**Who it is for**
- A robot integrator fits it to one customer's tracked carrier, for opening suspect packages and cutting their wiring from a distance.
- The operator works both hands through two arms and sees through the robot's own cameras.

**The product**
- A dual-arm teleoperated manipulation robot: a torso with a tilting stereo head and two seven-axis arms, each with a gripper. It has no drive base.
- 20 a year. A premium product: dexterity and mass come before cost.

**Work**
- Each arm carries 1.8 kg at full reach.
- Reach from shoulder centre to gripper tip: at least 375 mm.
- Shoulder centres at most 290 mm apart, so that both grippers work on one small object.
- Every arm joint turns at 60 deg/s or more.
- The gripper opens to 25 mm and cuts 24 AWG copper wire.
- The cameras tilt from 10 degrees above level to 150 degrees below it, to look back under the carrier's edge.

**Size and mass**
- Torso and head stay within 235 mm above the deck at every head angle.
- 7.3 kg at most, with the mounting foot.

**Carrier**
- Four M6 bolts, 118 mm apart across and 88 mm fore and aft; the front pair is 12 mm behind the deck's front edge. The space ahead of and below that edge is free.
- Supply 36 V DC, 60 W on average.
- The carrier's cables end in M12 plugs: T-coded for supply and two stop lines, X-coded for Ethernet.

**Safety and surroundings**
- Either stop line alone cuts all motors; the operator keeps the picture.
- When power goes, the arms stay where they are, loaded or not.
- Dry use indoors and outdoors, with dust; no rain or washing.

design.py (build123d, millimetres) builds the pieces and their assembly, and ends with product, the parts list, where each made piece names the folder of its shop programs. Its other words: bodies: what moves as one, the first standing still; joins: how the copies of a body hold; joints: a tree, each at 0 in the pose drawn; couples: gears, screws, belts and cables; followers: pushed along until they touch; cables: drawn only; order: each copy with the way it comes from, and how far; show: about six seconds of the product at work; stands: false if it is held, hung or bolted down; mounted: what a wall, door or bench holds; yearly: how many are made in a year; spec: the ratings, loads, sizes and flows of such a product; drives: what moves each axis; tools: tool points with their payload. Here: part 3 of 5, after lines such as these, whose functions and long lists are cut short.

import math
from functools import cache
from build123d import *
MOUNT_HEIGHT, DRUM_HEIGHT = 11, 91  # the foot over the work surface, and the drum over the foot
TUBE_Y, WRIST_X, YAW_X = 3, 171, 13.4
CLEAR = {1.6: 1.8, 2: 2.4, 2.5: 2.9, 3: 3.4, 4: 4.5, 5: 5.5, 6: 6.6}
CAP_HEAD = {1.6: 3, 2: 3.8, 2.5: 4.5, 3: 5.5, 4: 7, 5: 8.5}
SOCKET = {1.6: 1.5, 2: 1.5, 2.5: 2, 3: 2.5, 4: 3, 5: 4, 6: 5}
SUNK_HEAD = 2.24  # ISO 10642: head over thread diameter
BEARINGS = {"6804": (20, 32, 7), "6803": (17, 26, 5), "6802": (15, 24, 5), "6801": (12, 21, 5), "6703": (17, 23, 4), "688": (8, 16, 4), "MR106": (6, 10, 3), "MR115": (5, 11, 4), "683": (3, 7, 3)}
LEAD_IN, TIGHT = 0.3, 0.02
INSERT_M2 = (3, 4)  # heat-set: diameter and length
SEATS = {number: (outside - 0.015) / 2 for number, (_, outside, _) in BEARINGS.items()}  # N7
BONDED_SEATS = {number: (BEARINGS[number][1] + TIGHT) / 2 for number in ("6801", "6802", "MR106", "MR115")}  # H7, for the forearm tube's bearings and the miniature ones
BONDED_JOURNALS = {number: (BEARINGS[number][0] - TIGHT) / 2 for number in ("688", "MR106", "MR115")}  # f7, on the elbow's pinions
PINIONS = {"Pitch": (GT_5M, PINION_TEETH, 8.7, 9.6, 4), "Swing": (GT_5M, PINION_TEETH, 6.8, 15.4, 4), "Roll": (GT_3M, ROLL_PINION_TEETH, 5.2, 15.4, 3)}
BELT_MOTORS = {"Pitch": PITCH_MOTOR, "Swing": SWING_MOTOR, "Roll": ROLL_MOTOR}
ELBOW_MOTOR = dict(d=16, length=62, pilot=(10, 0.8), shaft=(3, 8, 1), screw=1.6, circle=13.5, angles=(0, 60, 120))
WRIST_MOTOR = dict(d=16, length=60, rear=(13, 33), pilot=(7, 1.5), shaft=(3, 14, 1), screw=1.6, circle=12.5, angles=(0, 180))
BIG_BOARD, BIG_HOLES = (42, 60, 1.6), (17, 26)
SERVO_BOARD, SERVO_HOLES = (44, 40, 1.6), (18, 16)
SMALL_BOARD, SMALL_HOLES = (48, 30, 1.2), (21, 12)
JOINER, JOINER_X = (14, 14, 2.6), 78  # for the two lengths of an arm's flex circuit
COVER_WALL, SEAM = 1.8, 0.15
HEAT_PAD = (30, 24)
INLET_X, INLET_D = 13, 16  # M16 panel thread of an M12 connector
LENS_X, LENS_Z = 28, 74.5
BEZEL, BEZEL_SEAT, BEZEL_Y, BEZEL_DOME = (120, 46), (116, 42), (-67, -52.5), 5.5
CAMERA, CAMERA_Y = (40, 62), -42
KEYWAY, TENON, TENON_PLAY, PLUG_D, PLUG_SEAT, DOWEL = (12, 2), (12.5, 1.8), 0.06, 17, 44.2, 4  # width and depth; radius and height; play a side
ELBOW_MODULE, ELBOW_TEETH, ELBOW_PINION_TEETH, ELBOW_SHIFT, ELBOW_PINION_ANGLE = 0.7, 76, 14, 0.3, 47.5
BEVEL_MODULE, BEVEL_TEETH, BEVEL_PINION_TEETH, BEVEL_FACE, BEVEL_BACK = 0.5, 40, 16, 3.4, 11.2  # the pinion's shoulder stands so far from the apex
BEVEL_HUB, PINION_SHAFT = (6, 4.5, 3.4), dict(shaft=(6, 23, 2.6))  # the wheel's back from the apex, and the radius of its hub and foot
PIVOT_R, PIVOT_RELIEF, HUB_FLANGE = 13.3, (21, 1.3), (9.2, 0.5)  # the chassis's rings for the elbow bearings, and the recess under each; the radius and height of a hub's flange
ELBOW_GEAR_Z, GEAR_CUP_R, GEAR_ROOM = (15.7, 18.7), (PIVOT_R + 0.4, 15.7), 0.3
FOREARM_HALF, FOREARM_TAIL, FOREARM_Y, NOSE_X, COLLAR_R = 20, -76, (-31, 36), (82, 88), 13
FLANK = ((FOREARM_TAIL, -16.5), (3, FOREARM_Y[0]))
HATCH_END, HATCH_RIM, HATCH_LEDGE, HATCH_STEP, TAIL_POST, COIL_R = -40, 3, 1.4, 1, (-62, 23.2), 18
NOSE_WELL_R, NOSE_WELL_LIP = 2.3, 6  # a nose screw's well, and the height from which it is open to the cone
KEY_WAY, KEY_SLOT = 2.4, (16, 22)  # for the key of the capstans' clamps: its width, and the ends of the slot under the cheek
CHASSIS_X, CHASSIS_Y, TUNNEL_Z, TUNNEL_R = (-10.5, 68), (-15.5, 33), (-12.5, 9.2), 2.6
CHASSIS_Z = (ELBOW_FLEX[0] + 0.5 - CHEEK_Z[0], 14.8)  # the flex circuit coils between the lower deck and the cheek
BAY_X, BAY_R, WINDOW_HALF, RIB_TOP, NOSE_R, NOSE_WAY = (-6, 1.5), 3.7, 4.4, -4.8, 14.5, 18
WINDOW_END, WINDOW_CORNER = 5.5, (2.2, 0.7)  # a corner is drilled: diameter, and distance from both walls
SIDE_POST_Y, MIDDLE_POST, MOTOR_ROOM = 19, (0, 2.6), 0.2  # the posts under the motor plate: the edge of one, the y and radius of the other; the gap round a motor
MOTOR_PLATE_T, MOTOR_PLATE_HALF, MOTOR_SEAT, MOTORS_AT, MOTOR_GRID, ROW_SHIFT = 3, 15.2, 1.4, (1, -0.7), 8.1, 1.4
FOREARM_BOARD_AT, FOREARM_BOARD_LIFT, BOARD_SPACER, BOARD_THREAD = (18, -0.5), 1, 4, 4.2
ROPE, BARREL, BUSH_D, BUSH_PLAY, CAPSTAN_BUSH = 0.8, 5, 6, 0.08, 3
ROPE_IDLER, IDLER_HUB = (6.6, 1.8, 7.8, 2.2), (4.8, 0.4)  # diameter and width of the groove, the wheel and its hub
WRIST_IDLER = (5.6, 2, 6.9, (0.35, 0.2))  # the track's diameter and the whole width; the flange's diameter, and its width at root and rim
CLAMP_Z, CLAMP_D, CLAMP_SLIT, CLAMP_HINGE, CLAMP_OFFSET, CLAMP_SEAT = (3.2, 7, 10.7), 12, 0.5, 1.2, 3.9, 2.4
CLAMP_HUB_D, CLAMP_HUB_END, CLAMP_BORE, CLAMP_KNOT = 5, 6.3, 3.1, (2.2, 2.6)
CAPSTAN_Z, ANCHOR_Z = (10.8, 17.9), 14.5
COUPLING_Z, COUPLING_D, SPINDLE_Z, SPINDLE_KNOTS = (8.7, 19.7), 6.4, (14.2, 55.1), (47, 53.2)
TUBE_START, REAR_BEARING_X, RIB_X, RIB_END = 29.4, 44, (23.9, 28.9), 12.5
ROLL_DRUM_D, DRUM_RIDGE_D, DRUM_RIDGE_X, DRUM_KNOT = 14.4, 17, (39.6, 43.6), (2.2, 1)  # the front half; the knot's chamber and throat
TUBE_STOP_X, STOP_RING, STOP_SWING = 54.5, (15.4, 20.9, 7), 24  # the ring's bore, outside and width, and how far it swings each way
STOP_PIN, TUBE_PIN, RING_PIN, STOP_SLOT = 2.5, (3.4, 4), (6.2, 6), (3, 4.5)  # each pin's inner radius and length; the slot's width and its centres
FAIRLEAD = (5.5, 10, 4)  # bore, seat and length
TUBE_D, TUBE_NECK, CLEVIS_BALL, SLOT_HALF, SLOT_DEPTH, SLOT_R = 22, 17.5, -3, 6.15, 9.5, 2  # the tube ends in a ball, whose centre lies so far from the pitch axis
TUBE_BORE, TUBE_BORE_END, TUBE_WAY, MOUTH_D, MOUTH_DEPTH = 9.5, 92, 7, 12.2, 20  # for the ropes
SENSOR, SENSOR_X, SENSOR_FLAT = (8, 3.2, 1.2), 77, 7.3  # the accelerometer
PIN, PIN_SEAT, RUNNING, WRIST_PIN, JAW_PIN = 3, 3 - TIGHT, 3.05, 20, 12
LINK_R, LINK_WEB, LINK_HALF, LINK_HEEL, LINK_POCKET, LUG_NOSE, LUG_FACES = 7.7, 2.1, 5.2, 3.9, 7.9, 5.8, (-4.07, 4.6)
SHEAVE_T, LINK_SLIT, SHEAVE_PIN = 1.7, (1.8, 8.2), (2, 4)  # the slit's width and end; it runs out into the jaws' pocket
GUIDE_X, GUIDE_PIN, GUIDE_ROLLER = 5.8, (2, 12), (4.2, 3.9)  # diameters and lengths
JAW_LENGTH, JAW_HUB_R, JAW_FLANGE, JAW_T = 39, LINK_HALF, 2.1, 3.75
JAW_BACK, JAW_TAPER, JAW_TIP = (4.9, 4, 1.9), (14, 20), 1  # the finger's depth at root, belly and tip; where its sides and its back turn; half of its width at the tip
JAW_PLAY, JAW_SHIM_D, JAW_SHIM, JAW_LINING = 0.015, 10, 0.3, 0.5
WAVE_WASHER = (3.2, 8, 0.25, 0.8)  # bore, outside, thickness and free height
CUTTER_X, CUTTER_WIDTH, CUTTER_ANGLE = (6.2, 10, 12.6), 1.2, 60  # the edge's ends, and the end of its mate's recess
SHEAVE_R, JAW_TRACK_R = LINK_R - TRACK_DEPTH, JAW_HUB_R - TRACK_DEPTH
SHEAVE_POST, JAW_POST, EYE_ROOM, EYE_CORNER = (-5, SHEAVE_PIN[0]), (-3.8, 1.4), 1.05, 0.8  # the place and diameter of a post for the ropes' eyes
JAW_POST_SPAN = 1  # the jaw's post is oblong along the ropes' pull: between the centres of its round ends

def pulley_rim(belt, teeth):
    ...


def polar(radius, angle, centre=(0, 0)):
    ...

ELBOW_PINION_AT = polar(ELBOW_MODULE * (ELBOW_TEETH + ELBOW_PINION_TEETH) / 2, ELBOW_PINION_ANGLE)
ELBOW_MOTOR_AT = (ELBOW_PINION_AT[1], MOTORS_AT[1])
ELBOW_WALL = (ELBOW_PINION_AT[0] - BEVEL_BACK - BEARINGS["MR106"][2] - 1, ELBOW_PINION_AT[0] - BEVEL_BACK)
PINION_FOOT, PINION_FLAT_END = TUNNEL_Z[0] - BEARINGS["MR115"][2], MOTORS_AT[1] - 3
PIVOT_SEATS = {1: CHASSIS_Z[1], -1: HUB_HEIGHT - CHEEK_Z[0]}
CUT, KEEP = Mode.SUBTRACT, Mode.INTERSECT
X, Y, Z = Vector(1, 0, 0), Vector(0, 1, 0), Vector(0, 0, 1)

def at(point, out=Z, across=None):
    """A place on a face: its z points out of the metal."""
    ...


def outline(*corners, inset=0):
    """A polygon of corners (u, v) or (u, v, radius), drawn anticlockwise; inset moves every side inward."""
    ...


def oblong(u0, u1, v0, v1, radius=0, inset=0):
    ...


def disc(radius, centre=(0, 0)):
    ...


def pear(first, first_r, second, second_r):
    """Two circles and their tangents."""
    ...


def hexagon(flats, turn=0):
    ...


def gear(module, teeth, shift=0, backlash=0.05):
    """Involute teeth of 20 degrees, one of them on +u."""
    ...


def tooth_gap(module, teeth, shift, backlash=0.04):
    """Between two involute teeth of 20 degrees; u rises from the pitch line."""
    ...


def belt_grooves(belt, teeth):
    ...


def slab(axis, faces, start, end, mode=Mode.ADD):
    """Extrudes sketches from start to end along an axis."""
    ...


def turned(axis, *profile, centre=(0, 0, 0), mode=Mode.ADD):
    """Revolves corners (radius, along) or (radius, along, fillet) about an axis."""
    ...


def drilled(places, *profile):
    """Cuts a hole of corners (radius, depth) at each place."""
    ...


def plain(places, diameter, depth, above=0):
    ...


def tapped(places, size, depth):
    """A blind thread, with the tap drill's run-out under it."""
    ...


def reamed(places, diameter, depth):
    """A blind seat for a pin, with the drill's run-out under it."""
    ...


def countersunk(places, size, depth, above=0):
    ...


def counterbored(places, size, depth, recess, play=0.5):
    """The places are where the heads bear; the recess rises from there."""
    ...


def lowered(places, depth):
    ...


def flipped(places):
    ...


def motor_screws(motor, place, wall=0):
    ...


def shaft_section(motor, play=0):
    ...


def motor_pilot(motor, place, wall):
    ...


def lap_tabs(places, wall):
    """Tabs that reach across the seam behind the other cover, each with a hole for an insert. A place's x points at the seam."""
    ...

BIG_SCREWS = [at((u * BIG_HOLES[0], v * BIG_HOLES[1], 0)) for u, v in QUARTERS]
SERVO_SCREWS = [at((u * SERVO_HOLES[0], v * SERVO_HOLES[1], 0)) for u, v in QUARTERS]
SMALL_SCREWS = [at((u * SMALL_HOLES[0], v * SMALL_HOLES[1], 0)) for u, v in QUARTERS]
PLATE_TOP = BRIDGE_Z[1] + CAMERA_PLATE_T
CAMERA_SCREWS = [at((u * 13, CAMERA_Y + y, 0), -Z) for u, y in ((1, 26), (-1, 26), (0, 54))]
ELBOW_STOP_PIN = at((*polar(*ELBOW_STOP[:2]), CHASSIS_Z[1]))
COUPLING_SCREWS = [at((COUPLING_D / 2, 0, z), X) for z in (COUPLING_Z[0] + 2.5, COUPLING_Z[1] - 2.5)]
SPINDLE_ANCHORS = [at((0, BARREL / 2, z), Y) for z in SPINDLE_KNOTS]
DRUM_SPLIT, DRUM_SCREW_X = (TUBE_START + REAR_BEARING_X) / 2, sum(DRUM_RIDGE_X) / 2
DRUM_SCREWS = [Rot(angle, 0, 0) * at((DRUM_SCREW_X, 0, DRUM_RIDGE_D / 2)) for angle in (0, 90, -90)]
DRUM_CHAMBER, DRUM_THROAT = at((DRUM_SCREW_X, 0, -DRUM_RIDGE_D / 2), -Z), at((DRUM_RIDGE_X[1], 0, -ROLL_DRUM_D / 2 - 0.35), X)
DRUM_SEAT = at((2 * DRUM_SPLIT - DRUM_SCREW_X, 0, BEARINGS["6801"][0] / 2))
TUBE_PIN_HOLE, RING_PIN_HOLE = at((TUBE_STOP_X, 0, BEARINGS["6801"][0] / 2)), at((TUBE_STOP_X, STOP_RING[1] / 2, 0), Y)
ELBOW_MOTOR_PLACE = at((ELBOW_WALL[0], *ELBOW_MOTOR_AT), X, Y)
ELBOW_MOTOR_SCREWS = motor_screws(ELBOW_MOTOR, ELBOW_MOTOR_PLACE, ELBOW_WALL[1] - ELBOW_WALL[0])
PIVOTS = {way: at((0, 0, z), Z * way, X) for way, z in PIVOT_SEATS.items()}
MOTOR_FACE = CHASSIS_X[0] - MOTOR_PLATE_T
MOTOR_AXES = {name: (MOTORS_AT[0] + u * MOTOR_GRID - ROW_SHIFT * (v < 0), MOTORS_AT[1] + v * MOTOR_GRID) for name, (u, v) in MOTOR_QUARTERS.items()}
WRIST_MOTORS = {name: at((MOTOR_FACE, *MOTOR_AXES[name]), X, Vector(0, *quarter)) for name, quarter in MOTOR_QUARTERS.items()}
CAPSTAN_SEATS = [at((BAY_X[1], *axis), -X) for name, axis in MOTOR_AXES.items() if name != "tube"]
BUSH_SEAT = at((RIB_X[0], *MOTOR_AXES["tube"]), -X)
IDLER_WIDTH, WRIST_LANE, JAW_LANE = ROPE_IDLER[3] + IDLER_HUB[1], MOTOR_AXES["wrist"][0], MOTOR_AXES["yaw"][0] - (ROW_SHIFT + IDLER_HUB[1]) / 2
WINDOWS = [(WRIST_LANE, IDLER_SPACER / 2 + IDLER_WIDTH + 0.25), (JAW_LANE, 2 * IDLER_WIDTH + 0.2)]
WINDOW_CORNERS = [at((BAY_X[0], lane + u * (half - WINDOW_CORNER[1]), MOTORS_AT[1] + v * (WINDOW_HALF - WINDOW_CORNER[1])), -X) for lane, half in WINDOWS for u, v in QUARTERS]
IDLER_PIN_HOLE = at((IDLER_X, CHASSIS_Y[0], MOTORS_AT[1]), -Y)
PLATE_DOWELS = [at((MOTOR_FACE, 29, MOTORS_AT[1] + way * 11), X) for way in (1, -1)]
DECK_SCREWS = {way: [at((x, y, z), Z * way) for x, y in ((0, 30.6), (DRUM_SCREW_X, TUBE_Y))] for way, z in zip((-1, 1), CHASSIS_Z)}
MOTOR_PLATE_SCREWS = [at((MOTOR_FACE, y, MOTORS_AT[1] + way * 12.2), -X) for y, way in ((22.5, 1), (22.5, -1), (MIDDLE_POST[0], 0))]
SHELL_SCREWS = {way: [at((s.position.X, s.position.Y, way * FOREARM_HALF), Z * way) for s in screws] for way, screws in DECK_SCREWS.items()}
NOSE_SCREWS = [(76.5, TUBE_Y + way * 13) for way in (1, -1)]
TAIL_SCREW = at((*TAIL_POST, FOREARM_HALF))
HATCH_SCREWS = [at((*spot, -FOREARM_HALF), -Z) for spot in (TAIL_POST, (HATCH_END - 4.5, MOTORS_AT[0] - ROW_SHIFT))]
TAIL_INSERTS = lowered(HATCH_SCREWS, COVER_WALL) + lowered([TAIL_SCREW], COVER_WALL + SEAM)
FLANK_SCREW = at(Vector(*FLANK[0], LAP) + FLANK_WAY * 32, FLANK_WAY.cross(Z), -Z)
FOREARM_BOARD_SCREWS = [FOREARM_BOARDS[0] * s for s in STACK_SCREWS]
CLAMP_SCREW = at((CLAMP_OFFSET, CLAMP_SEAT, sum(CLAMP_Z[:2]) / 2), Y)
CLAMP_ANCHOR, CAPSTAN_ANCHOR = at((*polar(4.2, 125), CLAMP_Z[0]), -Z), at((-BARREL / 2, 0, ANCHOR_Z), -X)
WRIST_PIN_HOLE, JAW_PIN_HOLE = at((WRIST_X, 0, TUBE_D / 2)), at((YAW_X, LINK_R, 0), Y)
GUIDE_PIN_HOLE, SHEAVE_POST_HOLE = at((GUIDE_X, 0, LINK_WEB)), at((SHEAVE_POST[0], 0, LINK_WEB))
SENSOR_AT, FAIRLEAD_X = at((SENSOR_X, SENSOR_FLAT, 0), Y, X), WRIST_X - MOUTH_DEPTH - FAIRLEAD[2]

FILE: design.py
def make_elbow_pinion():
    """Case-hardened, and cut on its shaft, which runs in a bearing in each deck and carries the bevel wheel on a flat."""
    (bore, _, width), deck, (shank, _, flat), floor = BEARINGS["688"], CHASSIS_Z[1], PINION_SHAFT["shaft"], TUNNEL_Z[0]
    neck, foot = BONDED_JOURNALS["688"], BONDED_JOURNALS["MR115"]
    with BuildPart() as pinion:
        slab("Z", gear(ELBOW_MODULE, ELBOW_PINION_TEETH, ELBOW_SHIFT), deck, ELBOW_GEAR_Z[1])
        turned("Z", (bore / 2 + 1, deck), (bore, deck), (bore, deck + 0.3), (bore / 2 + 1, deck + 0.3), mode=CUT)  # clear of the outer ring
        turned("Z", (0, PINION_FOOT), (foot - LEAD_IN, PINION_FOOT), (foot, PINION_FOOT + LEAD_IN), (foot, floor), (shank / 2, floor + shank / 2 - foot),
               (shank / 2, deck - width), (neck - LEAD_IN, deck - width), (neck, deck - width + LEAD_IN), (neck, deck), (0, deck))
        slab("X", oblong(-shank, shank, floor, PINION_FLAT_END), flat, shank, CUT)
    return pinion.part


def bevel_gear(teeth, mate, shift, *hub):
    """Straight teeth on a cone whose apex is the origin; the corners of the hub lead from the heel to the axis."""
    cone, heel = math.atan2(teeth, mate), BEVEL_MODULE * math.hypot(teeth, mate) / 2
    along, up, toe = Vector(math.sin(cone), 0, -math.cos(cone)), Vector(math.cos(cone), 0, math.sin(cone)), heel - BEVEL_FACE
    rim = [(along + up * (BEVEL_MODULE * (shift + height) / heel)) * reach for reach, height in ((toe, -1.5), (toe, 1), (heel, 1), (heel, -1.5))]
    turned("Z", (0, rim[0].Z), *[(corner.X, corner.Z) for corner in rim], (rim[3].X, hub[0][1]), *hub)
    gap = tooth_gap(BEVEL_MODULE, teeth / math.cos(cone), shift)
    cutter = Solid.make_loft([Plane(along * reach, x_dir=up, z_dir=along) * gap.scale(reach / heel) for reach in (toe - 0.5, heel + 0.5)], ruled=True)
    add([Rot(0, 0, (k + 0.5) * 360 / teeth) * cutter for k in range(teeth)], mode=CUT)


def make_bevel_pinion():
    """Case-hardened, and greased. Its hub runs in a bearing of the chassis, which takes the teeth's force off the gearmotor."""
    r, end = BONDED_JOURNALS["MR106"], -BEVEL_BACK - BEARINGS["MR106"][2]
    with BuildPart() as pinion:
        bevel_gear(BEVEL_PINION_TEETH, BEVEL_TEETH, ELBOW_SHIFT, (r, -BEVEL_BACK), (r, end + LEAD_IN), (r - LEAD_IN, end), (0, end))
        slab("Z", shaft_section(ELBOW_MOTOR, TIGHT), end, 0, CUT)
    return pinion.part


def make_bevel_wheel():
    """Case-hardened. The teeth's thrust holds its hub on the inner ring of the lower bearing."""
    (back, hub, foot), end = BEVEL_HUB, TUNNEL_Z[0] - MOTORS_AT[1]
    with BuildPart() as wheel:
        bevel_gear(BEVEL_TEETH, BEVEL_PINION_TEETH, -ELBOW_SHIFT, (hub, -back, 0.6), (hub, end + hub - foot), (foot, end), (0, end))
        slab("Z", shaft_section(PINION_SHAFT, TIGHT), end, 0, CUT)
    return wheel.part


# ---------------------------------------------------------------- forearm
def chassis_tunnel(ribbed):
    """The room for the ropes, with a rib for the roll spindle's bush; on the inner side, the room for the bevel gears."""
    (floor, roof), (near, far), wall, r = TUNNEL_Z, RIB_X, REAR_BEARING_X - 2, TUNNEL_R
    rib, start = [(near, floor, r), (near, RIB_TOP), (far, RIB_TOP), (far, floor, r)], BAY_X[1] + CAPSTAN_BUSH if ribbed else ELBOW_WALL[1]
    return outline((start, floor, r), *rib * ribbed, (wall, floor, r), (wall, roof, r), (start, roof, r))


def chassis_windows():
    """For the two rows of idlers; roof and floor stand so close to their rims that a slack rope stays on."""
    return [oblong(lane - half, lane + half, MOTORS_AT[1] - WINDOW_HALF, MOTORS_AT[1] + WINDOW_HALF) for lane, half in WINDOWS]


def spindle_way():
    return pear(MOTOR_AXES["tube"], BAY_R, (WRIST_LANE, MOTORS_AT[1]), BAY_R)


def chassis_bay():
    """For the capstans, on both sides of a rib that bears the middle of the idlers' pin."""
    return [pear(MOTOR_AXES[upper], BAY_R, MOTOR_AXES[lower], BAY_R) for upper, lower in (("wrist", "tube"), ("yaw", "grip"))]


def tube_stop_slot():
    width, centre = STOP_SLOT
    return pear((TUBE_STOP_X, -centre), width / 2, (TUBE_STOP_X, centre), width / 2)


def make_forearm_chassis():
    """Two decks with a ring each for the elbow bearings, and the capstans between them; a bore for the elbow's motor, and a nose for the tube's bearings."""
    (back, front), (outer, inner), (low, high), (mouth, floor), width = CHASSIS_X, CHASSIS_Y, CHASSIS_Z, BAY_X, BEARINGS["6703"][2]
    seat, nose, shoulder = SEATS["6703"], NOSE_R, REAR_BEARING_X + 4
    with BuildPart() as chassis:
        plan = outline((mouth, outer), (42, outer), (45.5, TUBE_Y - nose, 5.2), (shoulder, TUBE_Y - nose), (shoulder, TUBE_Y + nose), (37, TUBE_Y + nose, 6), (27, inner, 8),
                       (back, inner), (back, SIDE_POST_Y), (mouth, SIDE_POST_Y))
        slab("Z", plan, low, high)
        slab("X", disc(nose, (TUBE_Y, 0)), shoulder, front)
        slab("X", disc(MIDDLE_POST[1], (MIDDLE_POST[0], MOTORS_AT[1])), back, mouth)
        slab("Y", [disc(2.3, (s.position.X, s.position.Z)) for s in FOREARM_BOARD_SCREWS], outer - FOREARM_BOARD_LIFT, outer)
        for way, z in PIVOT_SEATS.items():
            slab("Z", disc(PIVOT_R), CHASSIS_Z[way > 0], z + way * width)
        slab("X", oblong(-PIVOT_R, PIVOT_R, high, high + MOTOR_ROOM), -PIVOT_R, mouth, CUT)  # room for the clamps' screws
        drilled(lowered(PIVOTS.values(), -width), (seat + LEAD_IN, 0), (seat, LEAD_IN), (seat, width))
        plain(PIVOTS.values(), *PIVOT_RELIEF)
        slab("Y", chassis_tunnel(True), outer, RIB_END, CUT)
        slab("Y", chassis_tunnel(False), RIB_END, inner, CUT)
        slab("X", chassis_bay(), mouth, floor, CUT)
        slab("X", chassis_windows(), mouth, WINDOW_END, CUT)
        slab("X", spindle_way(), mouth, floor + CAPSTAN_BUSH + TUNNEL_R, CUT)
        plain(WINDOW_CORNERS, WINDOW_CORNER[0], WINDOW_END - mouth)
        plain([IDLER_PIN_HOLE], PIN + TIGHT, ELBOW_MOTOR_AT[0] - outer)
        big, small = BONDED_SEATS["6802"], BONDED_SEATS["6801"]
        drilled([at((front, TUBE_Y, 0), X)], (big + LEAD_IN, 0), (big, LEAD_IN), (big, 5), (small, 5), (small, front - REAR_BEARING_X), (NOSE_WAY / 2, front - REAR_BEARING_X), (NOSE_WAY / 2, front - RIB_X[1]))
        slab("Y", tube_stop_slot(), TUBE_Y, TUBE_Y + nose, CUT)
        slab("X", disc(ELBOW_MOTOR["d"] / 2 + MOTOR_ROOM, ELBOW_MOTOR_AT), back, ELBOW_WALL[0], CUT)
        small, large, foot = BONDED_SEATS["MR106"], SEATS["688"], BONDED_SEATS["MR115"]
        drilled(flipped([ELBOW_MOTOR_PLACE]), (small, 0), (small, ELBOW_WALL[1] - ELBOW_WALL[0]))  # one bore for the bevel pinion's bearing and the motor's pilot
        plain(ELBOW_MOTOR_SCREWS, CLEAR[1.6], ELBOW_WALL[1] - ELBOW_WALL[0])
        drilled([at((*ELBOW_PINION_AT, high))], (large + LEAD_IN, 0), (large, LEAD_IN), (large, BEARINGS["688"][2]), (7, BEARINGS["688"][2]), (7, high - TUNNEL_Z[1]))
        drilled([at((*ELBOW_PINION_AT, TUNNEL_Z[0]))], (foot + LEAD_IN, 0), (foot, LEAD_IN), (foot, BEARINGS["MR115"][2]), (4.75, BEARINGS["MR115"][2]), (4.75, TUNNEL_Z[0] - low))
        plain([ELBOW_STOP_PIN], DOWEL - TIGHT, high - TUNNEL_Z[1])
        plain([BUSH_SEAT], BUSH_D - TIGHT, RIB_X[1] - RIB_X[0] + 3, 3)
        reamed(CAPSTAN_SEATS, BUSH_D - TIGHT, CAPSTAN_BUSH + 1)
        tapped(lowered(MOTOR_PLATE_SCREWS, MOTOR_PLATE_T), 2.5, 6.5)
        reamed(flipped(lowered(PLATE_DOWELS, -MOTOR_PLATE_T)), PIN + TIGHT, 5.5)
        for rear, fore in DECK_SCREWS.values():
            tapped([rear], 2.5, 6)
            plain([fore], 2.5, 10)  # with its screw out, a key passes here to the roll drum
        tapped(FOREARM_BOARD_SCREWS, 2, BOARD_THREAD)
    return chassis.part


def make_wrist_motor_plate():
    face, z = CHASSIS_X[0], MOTORS_AT[1]
    with BuildPart() as plate:
        slab("X", oblong(CHASSIS_Y[0] - 2, CHASSIS_Y[1], z - MOTOR_PLATE_HALF, z + MOTOR_PLATE_HALF, 3), face - MOTOR_PLATE_T, face)
        plain([at((face, *ELBOW_MOTOR_AT), X)], ELBOW_MOTOR["d"] + 2 * MOTOR_ROOM, MOTOR_PLATE_T)
        for motor in WRIST_MOTORS.values():
            motor_pilot(WRIST_MOTOR, motor, MOTOR_PLATE_T)
            counterbored(motor_screws(WRIST_MOTOR, motor, MOTOR_SEAT), 1.6, MOTOR_SEAT, MOTOR_PLATE_T, 0.3)
        plain(lowered(PLATE_DOWELS, -MOTOR_PLATE_T), PIN_SEAT, MOTOR_PLATE_T)
        plain(MOTOR_PLATE_SCREWS, CLEAR[2.5], MOTOR_PLATE_T)
    return plate.part


def forearm_plan(inset):
    (tail, knee), (outer, inner), end = FLANK, FOREARM_Y, NOSE_X[1] + 10
    return outline((*tail, 4), (*knee, 6), (end, outer), (end, inner), (-40, inner, 20), (FOREARM_TAIL, 28, 14), inset=inset)


def hatch_plan(inset):
    return (forearm_plan(HATCH_RIM + inset) & oblong(FOREARM_TAIL, HATCH_END - inset, *FOREARM_Y)).faces()[0]


@cache
def forearm_body(inset):
    """A slab with a tapered tail, whose front is turned to a cone round the tube."""
    half, tail = FOREARM_HALF - inset, FOREARM_TAIL
    with BuildPart() as body:
        slab("Z", forearm_plan(inset), -half, half)
        fillet(body.edges().group_by(Axis.Z)[0] + body.edges().group_by(Axis.Z)[-1], 2.5 - inset)
        slant = 1.08 * inset
        collar = [(15 - slant, NOSE_X[0] - 0.4 * inset), (COLLAR_R - inset + 0.3, NOSE_X[0] + 1 - 0.4 * inset), (COLLAR_R - inset, NOSE_X[1] - inset), (0, NOSE_X[1] - inset)]
        turned("X", (0, tail - 1), (50, tail - 1), (50 - slant, -11), (29 - slant, 52, 330), *collar, centre=(0, TUBE_Y, 0), mode=KEEP)
    return body.part


def nose_bosses():
    """The nose is solid round its two screws, from the cone's wall to the tube."""
    x, body = NOSE_SCREWS[0][0], forearm_body(COVER_WALL / 2)
    with BuildPart() as bosses:
        slab("Z", oblong(x - 4, NOSE_X[1] - 1.2, *FOREARM_Y), -FOREARM_HALF, FOREARM_HALF)
        slab("X", oblong(TUBE_Y - 8, TUBE_Y + 8, -FOREARM_HALF, FOREARM_HALF), x - 4, NOSE_X[1], CUT)
        add(body, mode=KEEP)
    return bosses.part


def forearm_shell(way, under):
    """The half on one side of the seam; the nose screws go in from the half that is underneath.
    A key reaches the wrist's capstan clamp through the flank, and with the elbow straight those of the jaws through a slot."""
    deck, inside, bosses, key = CHASSIS_Z[way > 0], FOREARM_HALF - COVER_WALL, nose_bosses(), MOTOR_FACE + CLAMP_SCREW.position.Z
    with BuildPart() as shell:
        add(forearm_body(0))
        add(forearm_body(COVER_WALL), mode=CUT)
        add(bosses)
        slab("X", (oblong(TUBE_Y - 11, TUBE_Y + 11, -19, 19) - disc(NOSE_R + 0.2, (TUBE_Y, 0))).faces(), CHASSIS_X[1] - 6, CHASSIS_X[1] - 4)  # a saddle on the chassis's nose
        slab("Z", oblong(-80, 100, -40, 40), way * SEAM, -way * 30, CUT)
        slab("Z", [disc(3.1, (s.position.X, s.position.Y)) for s in SHELL_SCREWS[way]], deck, way * (FOREARM_HALF - 1))
        countersunk(SHELL_SCREWS[way], 2.5, FOREARM_HALF - abs(deck))
        slab("Z", disc(GEAR_CUP_R[1] + 0.6 if way > 0 else COIL_R), 0, way * FOREARM_HALF, CUT)
        slab("X", disc(ELBOW_MOTOR["d"] / 2 + MOTOR_ROOM, ELBOW_MOTOR_AT), ELBOW_WALL[0] - ELBOW_MOTOR["length"] - MOTOR_ROOM, 0, CUT)
        slab("X", disc(WRIST_MOTOR["rear"][0] / 2 + MOTOR_ROOM, MOTOR_AXES["tube"]), MOTOR_FACE - WRIST_MOTOR["length"] - MOTOR_ROOM, 0, CUT)
        if way > 0:
            for teeth, centre in ((ELBOW_TEETH, (0, 0)), (ELBOW_PINION_TEETH, ELBOW_PINION_AT)):
                slab("Z", disc(ELBOW_MODULE * (teeth / 2 + 1) + 0.5, centre), inside - 1, ELBOW_GEAR_Z[1] + GEAR_ROOM, CUT)
            slab("Y", disc(KEY_WAY / 2, (key, MOTOR_AXES["wrist"][1])), FOREARM_Y[0], CHASSIS_Y[0], CUT)
            countersunk([TAIL_SCREW, FLANK_SCREW], 2, COVER_WALL)
        else:
            (x, y), lug, (hole, length) = TAIL_POST, HATCH_SCREWS[1].position, INSERT_M2
            slab("Z", disc(3, TAIL_POST), -inside, inside - SEAM)
            slab("Z", oblong(x - 1, x + 1, y, y + 6.5), -inside, -SEAM)
            slab("Z", disc(2.6, (lug.X, lug.Y)), -inside, length - inside)
            slab("Z", pear((lug.X, lug.Y), 2.6, (HATCH_END + 3, lug.Y), 2.6), -inside, 2.5 - inside)
            slab("Z", pear((key, KEY_SLOT[0]), KEY_WAY / 2, (key, KEY_SLOT[1]), KEY_WAY / 2), -FOREARM_HALF, -inside, CUT)
            slab("Z", hatch_plan(0), -FOREARM_HALF, HATCH_STEP - FOREARM_HALF, CUT)
            slab("Z", hatch_plan(HATCH_LEDGE), -FOREARM_HALF, -inside, CUT)
            plain(TAIL_INSERTS, hole, length + 1)
            lap_tabs([FLANK_SCREW], COVER_WALL)
        slab("X", disc(9.4, (TUBE_Y, 0)), CHASSIS_X[1], NOSE_X[1], CUT)
        if under:
            counterbored([at((x, y, way * 2.2), Z * way) for x, y in NOSE_SCREWS], 2, 3, FOREARM_HALF, 2 * NOSE_WELL_R - CAP_HEAD[2])
            slab("Z", [pear((x, y), NOSE_WELL_R, (x + 2, y + math.copysign(4, y)), NOSE_WELL_R) for x, y in NOSE_SCREWS], way * NOSE_WELL_LIP, way * FOREARM_HALF, CUT)
        else:
            plain([at((x, y, 0), -Z * way) for x, y in NOSE_SCREWS], 1.7, 5.5)
    return shell.part


def make_right_forearm_top():
    return forearm_shell(1, False)


def make_right_forearm_bottom():
    return forearm_shell(-1, True)


def make_left_forearm_top():
    return forearm_shell(-1, False)


def make_left_forearm_bottom():
    return forearm_shell(1, True)


def make_tail_hatch():
    """In the shell on the coil's side, over the motors' leads."""
    with BuildPart() as hatch:
        slab("Z", hatch_plan(2 * SEAM), -FOREARM_HALF, HATCH_STEP - FOREARM_HALF)
        slab("Z", hatch_plan(HATCH_LEDGE + 2 * SEAM), HATCH_STEP - FOREARM_HALF, COVER_WALL - FOREARM_HALF)
        countersunk(HATCH_SCREWS, 2, COVER_WALL)
    return hatch.part

def make_capstan():
    """The front half of a split capstan, on the shaft's flat; its tip runs in a bush. One end of the rope is knotted in its bore."""
    start, end = CAPSTAN_Z
    with BuildPart() as capstan:
        turned("Z", (0, start), (BARREL / 2, start), (BARREL / 2, end - LEAD_IN), (BARREL / 2 - LEAD_IN, end), (0, end))
        slab("Z", shaft_section(WRIST_MOTOR, TIGHT), start, end, CUT)
        plain([CAPSTAN_ANCHOR], 1, BARREL / 2)
    return capstan.part


def clamp_recess():
    _, _, z = CLAMP_SCREW.position
    return pear((CLAMP_OFFSET, z), 2.1, (CLAMP_D, z), 2.1)


def make_clamp_hub():
    """On the shaft's flat; it gives the capstan's clamp a round seat of 5 mm."""
    with BuildPart() as hub:
        turned("Z", (0, CLAMP_Z[0]), (CLAMP_HUB_D / 2, CLAMP_Z[0]), (CLAMP_HUB_D / 2, CLAMP_HUB_END - LEAD_IN), (CLAMP_HUB_D / 2 - LEAD_IN, CLAMP_HUB_END), (0, CLAMP_HUB_END))
        slab("Z", shaft_section(WRIST_MOTOR, TIGHT), CLAMP_Z[0], CLAMP_HUB_END, CUT)
    return hub.part


def make_capstan_clamp():
    """The rear half, with the rope's other end knotted in its collar. The key holds it while the motor winds the loop tight, and then clamps it:
    with 1400 N in its screw it holds 1.4 N m, over twice the motor's peak."""
    (start, shoulder, end), r, slit, (knot, depth) = CLAMP_Z, CLAMP_D / 2, CLAMP_SLIT / 2, CLAMP_KNOT
    seat, floor, bore = CLAMP_HUB_D / 2, CLAMP_HUB_END + 0.1, CLAMP_BORE / 2
    with BuildPart() as clamp:
        turned("Z", (seat, start), (r, start), (r, shoulder), (BARREL / 2, shoulder), (BARREL / 2, end), (bore, end), (bore, floor), (seat, floor))
        slab("Z", oblong(CLAMP_HINGE - r, r, -slit, slit), start, end, CUT)
        slab("Y", clamp_recess(), CLAMP_SEAT, r, CUT)
        drilled([CLAMP_SCREW], (1.1, 0), (1.1, CLAMP_SEAT), (1, CLAMP_SEAT), (1, 2 * r))
        drilled([CLAMP_ANCHOR], (knot / 2, 0), (knot / 2, depth), (0.5, depth), (0.5, shoulder - start))
    return clamp.part


def make_rope_idler():
    """With a round groove, and a hub that spaces it from its neighbour."""
    (floor, groove, outside, width), hub, bore = ROPE_IDLER, IDLER_HUB[0] / 2, RUNNING / 2
    with BuildPart() as wheel:
        turned("Z", (bore, 0), (outside / 2, 0), (outside / 2, width), (hub, width), (hub, IDLER_WIDTH), (bore, IDLER_WIDTH))
        revolve(Plane.XZ * disc(groove / 2, ((floor + groove) / 2, width / 2)), Axis.Z, mode=CUT)
    return wheel.part


def make_shaft_coupling():
    with BuildPart() as coupling:
        slab("Z", disc(COUPLING_D / 2), *COUPLING_Z)
        slab("Z", shaft_section(WRIST_MOTOR, TIGHT / 2), *COUPLING_Z, CUT)
        plain(COUPLING_SCREWS, 2, COUPLING_D / 2)
    return coupling.part


def make_roll_spindle():
    """Reaches forward to the tube, and is the roll ropes' capstan there; each one's knot is drawn down into a counterbore."""
    (start, end), shoulder, r, (knot, depth) = SPINDLE_Z, COUPLING_Z[1], BARREL / 2, CLAMP_KNOT
    with BuildPart() as spindle:
        slab("Z", shaft_section(WRIST_MOTOR), start, shoulder)
        turned("Z", (0, shoulder), (r, shoulder), (r, end - LEAD_IN), (r - LEAD_IN, end), (0, end))
        drilled(SPINDLE_ANCHORS, (knot / 2, 0), (knot / 2, depth), (0.5, depth), (0.5, BARREL))
    return spindle.part


def make_roll_drum():
    """One half, for one rope, which passes through the throat to its knot in the chamber. The rear half is pinned to the tube, and holds this in its bearings.
    The front half takes up the loop as a capstan's clamp does; its three cup points hold twice the peak torque."""
    bore, track, ridge, (near, far) = BEARINGS["6801"][0] / 2, ROLL_DRUM_D / 2, DRUM_RIDGE_D / 2, DRUM_RIDGE_X
    with BuildPart() as drum:
        turned("X", (bore, DRUM_SPLIT), (track, DRUM_SPLIT), (track, near), (ridge, near), (ridge, far), (bore + 1, far), (bore + 1, REAR_BEARING_X), (bore, REAR_BEARING_X))
        plain(DRUM_SCREWS, 2, ridge / 2)
        plain([DRUM_CHAMBER], DRUM_KNOT[0], ridge / 2)
        plain([DRUM_THROAT], DRUM_KNOT[1], far - near)
    return drum.part


def make_tube_stop_ring():
    """Loose between the tube's bearings. The tube's pin picks up its pin and carries it to the end of the chassis's slot, so that the tube has a stop each way and still a full turn."""
    bore, outside, width = STOP_RING
    start, end = TUBE_STOP_X - width / 2, TUBE_STOP_X + width / 2
    with BuildPart() as ring:
        turned("X", (bore / 2, start), (outside / 2 - LEAD_IN, start), (outside / 2, start + LEAD_IN), (outside / 2, end), (bore / 2, end))
        plain([RING_PIN_HOLE], STOP_PIN - TIGHT, outside / 4)
    return ring.part


def make_rope_fairlead():
    """Gathers the six ropes at each end of the tube, so that they twist round each other as it rolls."""
    bore, seat, length = FAIRLEAD
    with BuildPart() as fairlead:
        turned("Z", (bore / 2, 0, 1), (seat / 2 + 0.02, 0), (seat / 2 + 0.02, length - LEAD_IN), (seat / 2 - LEAD_IN, length), (bore / 2, length, 1.8))
    return fairlead.part


def tube_blank():
    """As turned: two journals, the neck under the collar, and the ball at the wrist; a seat for a fairlead at each end of its bore."""
    small, big = ((BEARINGS[number][0] + 0.01) / 2 for number in ("6801", "6802"))  # m5
    slip, front, step, cone = BEARINGS["6801"][0] / 2 - TIGHT, CHASSIS_X[1], NOSE_X[1] + 0.5, math.tan(math.radians(20))
    r, neck, bore, way, seat, mouth = (d / 2 for d in (TUBE_D, TUBE_NECK, TUBE_BORE, TUBE_WAY, FAIRLEAD[1], MOUTH_D))
    sweep, ball, rear, fore = math.acos(mouth / r), WRIST_X + CLEVIS_BALL, TUBE_START + FAIRLEAD[2], FAIRLEAD_X + FAIRLEAD[2]
    with BuildPart() as blank:
        turned("X", (way, rear), (seat, rear), (seat, TUBE_START), (slip - LEAD_IN, TUBE_START), (slip, TUBE_START + LEAD_IN), (slip, REAR_BEARING_X - 0.5), (small, REAR_BEARING_X),
               (small, front - 7), (big, front - 5.5), (big, front), (neck, front), (neck, step), (r - LEAD_IN, step), (r, step + LEAD_IN), (r, ball + r * math.tan(sweep / 2), r),
               (mouth, ball + r * math.sin(sweep)), (mouth, fore + mouth - seat), (seat, fore), (seat, FAIRLEAD_X), (bore, FAIRLEAD_X), (bore, TUBE_BORE_END), (way, TUBE_BORE_END - (bore - way) * cone))
    return blank.part


def make_forearm_tube():
    """One piece from its journals to the ears of the wrist's clevis."""
    r, blank, reach = TUBE_D / 2, tube_blank(), SENSOR[0] / 2 + 2
    with BuildPart() as tube:
        add(blank)
        slab("Y", oblong(WRIST_X - SLOT_DEPTH, WRIST_X + TUBE_D, -SLOT_HALF, SLOT_HALF, SLOT_R), -r, r, CUT)
        slab("Y", oblong(SENSOR_X - reach, SENSOR_X + reach, -r, r), SENSOR_FLAT, r, CUT)  # for the accelerometer
        plain([WRIST_PIN_HOLE], PIN_SEAT, TUBE_D)
        plain([DRUM_SEAT], 2.05, 2)
        plain([TUBE_PIN_HOLE], STOP_PIN - TIGHT, 4)
    return tube.part


# ---------------------------------------------------------------- wrist
def make_pitch_link():
    """Two cheeks on the pitch axis with the sheave between them, and two lugs that cover the jaws' hubs and slope toward their noses."""
    tip, (slit, end), corner = YAW_X + LINK_HALF, LINK_SLIT, 1.1
    side = [(-tip, LINK_R, 0), (LINK_POCKET + 2, LINK_R, 20), (tip + 1, LUG_NOSE, 0)]
    with BuildPart() as link:
        slab("Z", disc(LINK_R), -LINK_WEB, LINK_WEB)
        slab("Z", oblong(0, YAW_X, -LINK_R, LINK_R), -LINK_WEB, LINK_WEB)
        for face in LUG_FACES:
            slab("Y", outline((LINK_HEEL, -LINK_HALF), (tip, -LINK_HALF, LINK_HALF), (tip, LINK_HALF, LINK_HALF), (LINK_HEEL, LINK_HALF)), face, math.copysign(LINK_R, face))
        slab("Z", outline(*[(x, -y, r) for x, y, r in side], *side[::-1]), -LINK_HALF, LINK_HALF, KEEP)
        slab("Z", oblong(LINK_POCKET, tip + 5, *LUG_FACES, corner), -LINK_WEB, LINK_WEB, CUT)
        slab("Z", oblong(LINK_POCKET - 0.7, YAW_X, LUG_FACES[0], LUG_FACES[0] + 2 * corner, corner), -LINK_WEB, LINK_WEB, CUT)  # the corner is relieved for a jaw's shim
        slab("Z", oblong(-tip, end, -tip, tip), -slit / 2, slit / 2, CUT)
        plain([at((0, 0, LINK_WEB))], RUNNING, 2 * LINK_WEB)
        plain([JAW_PIN_HOLE], PIN_SEAT, 2 * LINK_R)
        plain([GUIDE_PIN_HOLE], GUIDE_PIN[0] + TIGHT, 2 * LINK_WEB)
        plain([SHEAVE_POST_HOLE], SHEAVE_PIN[0] + TIGHT, 2 * LINK_WEB)
    return link.part


def rope_track(radius, post, span=0):
    """Both ropes go round its front, and over the round corners of the notch at its back to the post for their spliced eyes."""
    (x, _), notch, reach = post, post[1] / 2 + EYE_ROOM, radius - EYE_CORNER
    end, distance = (x, span / 2), math.hypot(x, span / 2)
    bearing = math.degrees(math.atan2(span / 2, x) - math.acos((distance**2 + reach**2 - (notch + EYE_CORNER) ** 2) / (2 * distance * reach)))
    corner = polar(reach, bearing)
    inward = math.degrees(math.atan2(span / 2 - corner[1], x - corner[0])) % 360
    upper = [polar(EYE_CORNER, angle, corner) for angle in (bearing, (bearing + inward) / 2, inward)]
    upper += [polar(notch, angle, end) for angle in ((inward - 180) / 2, 0)]
    lower = [(u, -v) for u, v in upper[::-1]]
    arcs = [(lower[4], (radius, 0), upper[0]), upper[:3], lower[2:]] + ([upper[2:], lower[:3]] if span else [(upper[2], upper[4], lower[2])])
    floor = [Edge.make_line(upper[4], lower[0])] if span else []
    return Face(Wire([Edge.make_three_point_arc(*arc) for arc in arcs] + floor))


def sheave_keyway():
    r = GUIDE_PIN[0] / 2 + 2 * TIGHT
    return pear((GUIDE_X, 0), r, (LINK_R + 2, 0), r)


def make_pitch_sheave():
    """The link's cheeks are its flanges. The guide rollers' pin keys it and lies just under its track, so the keyway's mouth is rounded for the ropes; another pin is the post in its notch."""
    with BuildPart() as sheave:
        slab("Z", rope_track(SHEAVE_R, SHEAVE_POST), -SHEAVE_T / 2, SHEAVE_T / 2)
        slab("Z", sheave_keyway(), -SHEAVE_T, SHEAVE_T, CUT)
        fillet([e for e in sheave.edges().filter_by(Axis.Z) if e.center().X > SHEAVE_R - 0.5], 0.3)
        plain([at((0, 0, LINK_WEB))], RUNNING, 2 * LINK_WEB)
    return sheave.part


def make_wrist_idler():
    """With one flange, which is flared for the rope that comes from the tube's middle. Two turns lie side by side on its track."""
    track, width, flange, (root, rim) = WRIST_IDLER
    with BuildPart() as wheel:
        turned("Z", (RUNNING / 2, 0), (flange / 2, 0), (flange / 2, rim), (track / 2, root), (track / 2, width), (RUNNING / 2, width))
    return wheel.part


def make_guide_roller():
    """Leads a jaw's rope across from the far side of its idler into line with its track."""
    return make_sleeve(GUIDE_PIN[0] + RUNNING - PIN, *GUIDE_ROLLER)


def jaw_recess():
    """For the other jaw's hub and cutter."""
    hub, edge, far = JAW_HUB_R + 0.15, CUTTER_WIDTH + 0.15, JAW_HUB_R + 4
    return outline((-far, -far), (CUTTER_X[2], -far), (CUTTER_X[2], edge, 1.1), (hub, edge), (hub, far), (-far, far))


def jaw_plan():
    """A finger's width, from its hub to its tip."""
    side = [(0, JAW_FLANGE, 0), (JAW_TAPER[0], JAW_FLANGE, 100), (JAW_LENGTH, JAW_TIP, 0)]
    return outline(*[(x, -z, r) for x, z, r in side], *side[::-1])


def make_jaw_lining():
    """Rubber sheet, cut to the finger's taper and bonded flush in its face."""
    with BuildPart() as lining:
        slab("Z", oblong(JAW_TAPER[0], JAW_LENGTH, 0, JAW_LINING), -JAW_FLANGE, JAW_FLANGE)
        slab("Y", jaw_plan(), -JAW_LINING, 2 * JAW_LINING, KEEP)
    return lining.part


def make_jaw():
    """A needle finger that tapers from its hub to its tip, with a scissor blade for 24 AWG wire at its root and a step in its face for the lining. Its mate is the same piece turned over.
    The rope track lies on its outer side, in line with the idlers; a shim is its second flange, and keeps the ropes' eyes on their post."""
    (root, belly, tip), (shoulder, waist), (heel, toe, _), half = JAW_BACK, JAW_TAPER, CUTTER_X, JAW_FLANGE
    edge = (-CUTTER_WIDTH, JAW_PLAY + 0.2)
    post = pear((JAW_POST[0], -JAW_POST_SPAN / 2), JAW_POST[1] / 2, (JAW_POST[0], JAW_POST_SPAN / 2), JAW_POST[1] / 2)
    with BuildPart() as jaw:
        finger = outline((0, -CUTTER_WIDTH), (toe, -CUTTER_WIDTH), (toe + CUTTER_WIDTH, 0, 3.1), (JAW_LENGTH, 0), (JAW_LENGTH, tip, 1.3), (waist, belly, 250), (0, root))
        slab("Z", finger, -half, half)
        slab("Y", jaw_plan(), -JAW_HUB_R, JAW_HUB_R, KEEP)
        slab("Z", jaw_recess(), -JAW_T, JAW_PLAY, CUT)
        slab("Z", disc(JAW_HUB_R), JAW_PLAY, half)
        slab("Z", [rope_track(JAW_TRACK_R, JAW_POST, JAW_POST_SPAN), post], half, JAW_T)
        slab("X", outline(edge, polar(5, CUTTER_ANGLE, edge), (edge[0], JAW_T + 1)), heel, toe + CUTTER_WIDTH, CUT)  # the cutter's bevel
        slab("Z", oblong(shoulder, JAW_LENGTH + 1, -1, JAW_LINING), -JAW_T, JAW_T, CUT)
        plain([at((0, 0, JAW_T))], RUNNING, JAW_T)
    return jaw.part


# ---------------------------------------------------------------- circuit boards, bare
def bare_board(size, holes, hole):
    with BuildPart() as board:
        slab("Z", oblong(-size[0] / 2, size[0] / 2, -size[1] / 2, size[1] / 2, 2), 0, size[2])
        plain(flipped(holes), hole, size[2])
    return board.part


def make_shoulder_servo_board():
    return bare_board(SERVO_BOARD, SERVO_SCREWS, 2.7)


def make_wrist_servo_board():
    return bare_board(SMALL_BOARD, SMALL_SCREWS, 2.2)


def make_power_board():
    return bare_board(BIG_BOARD, BIG_SCREWS, 2.7)


# ---------------------------------------------------------------- bought parts
def make_screw(standard, size, length):
    r, socket = size / 2, SOCKET.get(size, 1.5) * (0.6 if standard == "ISO4026" else 0.82 if standard in ("ISO10642", "ISO7380") else 1)
    shank = [(0, -length), (r - 0.1 * size, -length), (r, 0.1 * size - length)]
    head = {
        "ISO4762": lambda: [(r, 0), (CAP_HEAD[size] / 2, 0), (CAP_HEAD[size] / 2, 0.9 * size), (CAP_HEAD[size] / 2 - 0.1 * size, size), (0, size)],
        "ISO10642": lambda: [(r, r - SUNK_HEAD * r), (SUNK_HEAD * r, 0), (0, 0)],
        "ISO7380": lambda: [(r, 0), (0.95 * size, 0), (0.95 * size, 0.1 * size), (0.7 * size, 0.4 * size), (0.4 * size, 0.55 * size), (0, 0.55 * size)],
        "ISO4026": lambda: [(r, 0), (0, 0)],
        "TAPPING": lambda: [(r, 0), (2.1, 0), (2.1, 1), (1.4, 1.8), (0, 1.8)],
    }[standard]()
    with BuildPart() as screw:
        turned("Z", *shank, *head)
        slab("Z", hexagon(socket), head[-1][1] - 0.45 * size, head[-1][1], CUT)
    return screw.part


def make_dowel(diameter, length):
    r, edge = diameter / 2, diameter / 10
    with BuildPart() as pin:
        turned("Z", (0, 0), (r - edge, 0), (r, edge), (r, length - edge), (r - edge, length), (0, length))
    return pin.part


def make_sleeve(bore, outside, length, start=0):
    with BuildPart() as sleeve:
        slab("Z", disc(outside / 2), start, start + length)
        if bore:
            slab("Z", disc(bore / 2), start, start + length, CUT)
    return sleeve.part


def make_wave_washer():
    """A light spring washer with one bow, as it sits between a jaw's shim and the lug; free, it is bowed a few tenths further."""
    (bore, outside, thickness, _), height = WAVE_WASHER, LUG_FACES[1] - JAW_T - JAW_SHIM - TIGHT
    rise = height - thickness
    radius = (outside**2 / 4 + rise**2) / (2 * rise)
    with BuildPart() as washer:
        slab("Y", disc(radius + thickness, (0, rise - radius)), -outside, outside)
        slab("Y", disc(radius, (0, rise - radius)), -outside, outside, CUT)
        slab("Z", disc(outside / 2), -height, 2 * height, KEEP)
        plain([at((0, 0, height))], bore, height, thickness)
    return washer.part


def make_bearing(number, ring=None):
    bore, outside, width = BEARINGS[number]
    track = bore + 0.32 * (outside - bore)
    return make_sleeve(*{"inner": (bore, track), "outer": (track + 0.2, outside), None: (bore, outside)}[ring], width)


def make_motor_case(motor):
    r, (pilot, height), length = motor["d"] / 2, motor["pilot"], motor["length"]
    with BuildPart() as case:
        turned("Z", (0, -length), (r - 1, -length), (r, 1 - length), (r, -0.55 * length), (r - 0.3, -0.55 * length), (r - 0.3, -0.5 * length), (r, -0.5 * length), (r, 0), (pilot / 2, 0), (pilot / 2, height), (0, height))
        if "rear" in motor:
            slab("Z", (disc(r) - disc(motor["rear"][0] / 2)).faces(), -length, motor["rear"][1] - length, CUT)
        if "brake" in motor:
            slab("Z", disc(motor["brake"][0] / 2), -length - motor["brake"][1], -length)
        plain([at((0, 0, height))], motor["shaft"][0] + 0.04, height + 8)
        plain(motor_screws(motor, Pos()), motor["screw"], 2.4 * motor["screw"])
    return case.part


def make_motor_shaft(motor):
    neck = max(motor["pilot"][1], 1)
    with BuildPart() as shaft:
        turned("Z", (0, -8), (motor["shaft"][0] / 2, -8), (motor["shaft"][0] / 2, neck), (0, neck))
        slab("Z", shaft_section(motor), neck, motor["shaft"][1])
    return shaft.part


def pinion_screw(kind, radius):
    """Between two teeth, over the shaft's flat."""
    _, _, start, width, _ = PINIONS[kind]
    return at((radius, 0, start + width / 2), X)


def make_belt_pinion(kind):
    """A stock flanged pulley with a D bore and a set screw."""
    belt, teeth, start, width, screw = PINIONS[kind]
    rim = pulley_rim(belt, teeth)
    with BuildPart() as pinion:
        slab("Z", disc(rim), start, start + width)
        slab("Z", belt_grooves(belt, teeth), start, start + width, CUT)
        slab("Z", disc(rim + belt[2] + 0.2), start - 0.5, start)
        slab("Z", disc(rim + belt[2] + 0.2), start + width, start + width + 0.5)
        slab("Z", shaft_section(BELT_MOTORS[kind], TIGHT), 0, start + width + 1, CUT)
        plain([pinion_screw(kind, rim)], screw, rim)
    return pinion.part


def make_belt(belt, teeth, pinion, distance, width):
    loop = lambda grown: pear((0, 0), pulley_rim(belt, teeth) + grown, (distance, 0), pulley_rim(belt, pinion) + grown)
    with BuildPart() as band:
        slab("Z", loop(belt[2]), 0, width)
        slab("Z", loop(0.01), 0, width, CUT)
    return band.part


def make_camera():
    (side, length), axis = CAMERA, LENS_Z - PLATE_TOP
    with BuildPart() as camera:
        slab("Y", oblong(-side / 2, side / 2, 0, side, 2), CAMERA_Y, CAMERA_Y + length)
        slab("Y", disc(18, (0, axis)), BEZEL_Y[1] + 0.5, CAMERA_Y)
        drilled([at((0, BEZEL_Y[1] + 0.5, axis), -Y)], (15, 0), (14, 1.5), (12, 1.5), (11, 3), (9, 3), (5, 2), (0, 1.6))
        plain(CAMERA_SCREWS, 2.5, 5)
    return camera.part


def make_module():
    """A computer module under its heat spreader."""
    with BuildPart() as module:
        add(bare_board(BIG_BOARD, BIG_SCREWS, 2.7))
        slab("Z", oblong(-19, 19, -21, 21, 2), BIG_BOARD[2], 8)
        slab("Z", [oblong(-20, 20, y - 1.2, y + 1.2) for y in range(-16, 17, 4)], 4.5, 8, CUT)
    return module.part


def make_heat_pad(lift):
    """As it sits, squeezed by a quarter."""
    with BuildPart() as pad:
        slab("Z", oblong(-HEAT_PAD[0] / 2, HEAT_PAD[0] / 2, -HEAT_PAD[1] / 2, HEAT_PAD[1] / 2), -lift, 0)
    return pad.part


def make_accelerometer():
    length, width, height = SENSOR
    with BuildPart() as sensor:
        slab("Z", oblong(-length / 2, length / 2, -width / 2, width / 2), 0, height)
    return sensor.part


def make_flex_joiner():
    """Two locking sockets, back to back on a small board."""
    length, width, height = JOINER
    with BuildPart() as joiner:
        slab("Z", oblong(-length / 2, length / 2, -width / 2, width / 2), 0, 0.8)
        slab("Z", [oblong(way * length / 2, way * 2, 0.5 - width / 2, width / 2 - 0.5) for way in (1, -1)], 0.8, height)
    return joiner.part


def make_inlet():
    with BuildPart() as inlet:
        slab("Z", hexagon(19), 0, 3)
        turned("Z", (0, -9), (INLET_D / 2, -9), (INLET_D / 2, 3), (6, 3), (6, 13), (4.2, 13), (4.2, 6), (0, 6))
    return inlet.part


def make_inlet_nut():
    with BuildPart() as nut:
        slab("Z", hexagon(19), 0, 3)
        slab("Z", disc(INLET_D / 2), 0, 3, CUT)
    return nut.part


# ---------------------------------------------------------------- fitting
PLACES, BODIES = {}, {"torso": []}
JOINS, JOINTS, COUPLES, FOLLOWERS, DRIVES, TOOLS, CABLES = [], [], [], [], [], [], []
FOOT = Pos(0, 0, MOUNT_HEIGHT)
TORSO = FOOT * Pos(0, 0, DRUM_HEIGHT)
# Every screw that goes into metal takes thread lock.
SCREWS = {
    "Cap screw M1.6x5": ("ISO4762", 1.6, 5), "Cap screw M1.6x6": ("ISO4762", 1.6, 6), "Cap screw M2x6": ("ISO4762", 2, 6), "Cap screw M2x10": ("ISO4762", 2, 10),
    "Cap screw M2.5x5": ("ISO4762", 2.5, 5), "Cap screw M2.5x8": ("ISO4762", 2.5, 8), "Cap screw M2x5": ("ISO4762", 2, 5), "Clamp screw": ("ISO4762", 2, 6),
    "Cap screw M3x6": ("ISO4762", 3, 6), "Cap screw M3x8": ("ISO4762", 3, 8), "Cap screw M3x10": ("ISO4762", 3, 10), "Cap screw M3x12": ("ISO4762", 3, 12),
    "Cap screw M4x14": ("ISO4762", 4, 14), "Cap screw M5x20": ("ISO4762", 5, 20), "Button screw M4x8": ("ISO7380", 4, 8),
    "Sunk screw M2x6": ("ISO10642", 2, 6), "Sunk screw M2.5x6": ("ISO10642", 2.5, 6), "Sunk screw M2.5x10": ("ISO10642", 2.5, 10),
    "Sunk screw M3x6": ("ISO10642", 3, 6), "Sunk screw M3x8": ("ISO10642", 3, 8), "Sunk screw M3x12": ("ISO10642", 3, 12), "Sunk screw M3x14": ("ISO10642", 3, 14),
    "Sunk screw M3x16": ("ISO10642", 3, 16), "Sunk screw M4x12": ("ISO10642", 4, 12), "Sunk screw M6x16": ("ISO10642", 6, 16),
    "Set screw M2x2": ("ISO4026", 2, 2), "Set screw M2x3": ("ISO4026", 2, 3), "Set screw M3x3": ("ISO4026", 3, 3), "Set screw M4x4": ("ISO4026", 4, 4), "Nose screw": ("TAPPING", 2.2, 6.5),
}
HIGH_TENSILE = ("Clamp screw", "Set screw M2x2", "Button screw M4x8")  # these clamp by friction; the others are stainless

# gearmotor output in N m, rated and at its drive's current limit, and what belts, gears and ropes pass on
PITCH_TORQUE, SWING_TORQUE, ROLL_TORQUE = (4.3, 5.5), (7.3, 9.2), (2.2, 2.9)
ELBOW_TORQUE, WRIST_TORQUE, TILT_TORQUE = (0.36, 0.45), (0.5, 0.55), (0.22, 0.3)
ELBOW_SPEED, CAPSTAN_SPEED = 75, 345  # degrees a second, with 14,000 rpm into the gearheads
# on their pinions a pitch belt is rated for 6.3 N m, a swing belt for 10.6 and a roll belt for 3.7
BELT_SHARE, GEAR_SHARE, ROPE_SHARE = 0.96, 0.96, 0.75
PAYLOAD = 1.8

# "glue" on a shaft or a pin is retaining compound. Bearings that aren't bonded are a light press on their journals and in their seats.
# The wrist's idlers, rollers and link are gathered on a short slave pin, which the wrist pin drives out.
# Rollers, idlers and the jaws' washers turn freely on their pins, but are listed with the body that carries the pin
# Each belt is endless: it goes over the flanged pinion, then onto the plain pulley, and its motor is slid tight and clamped; "wound"


def point(place, local=(0, 0, 0)):
    return [round(v, 4) for v in (place * Pos(*local)).position]


def heading(place, local=Z):
    return [round(v, 6) for v in (place * Pos(*local)).position - place.position]
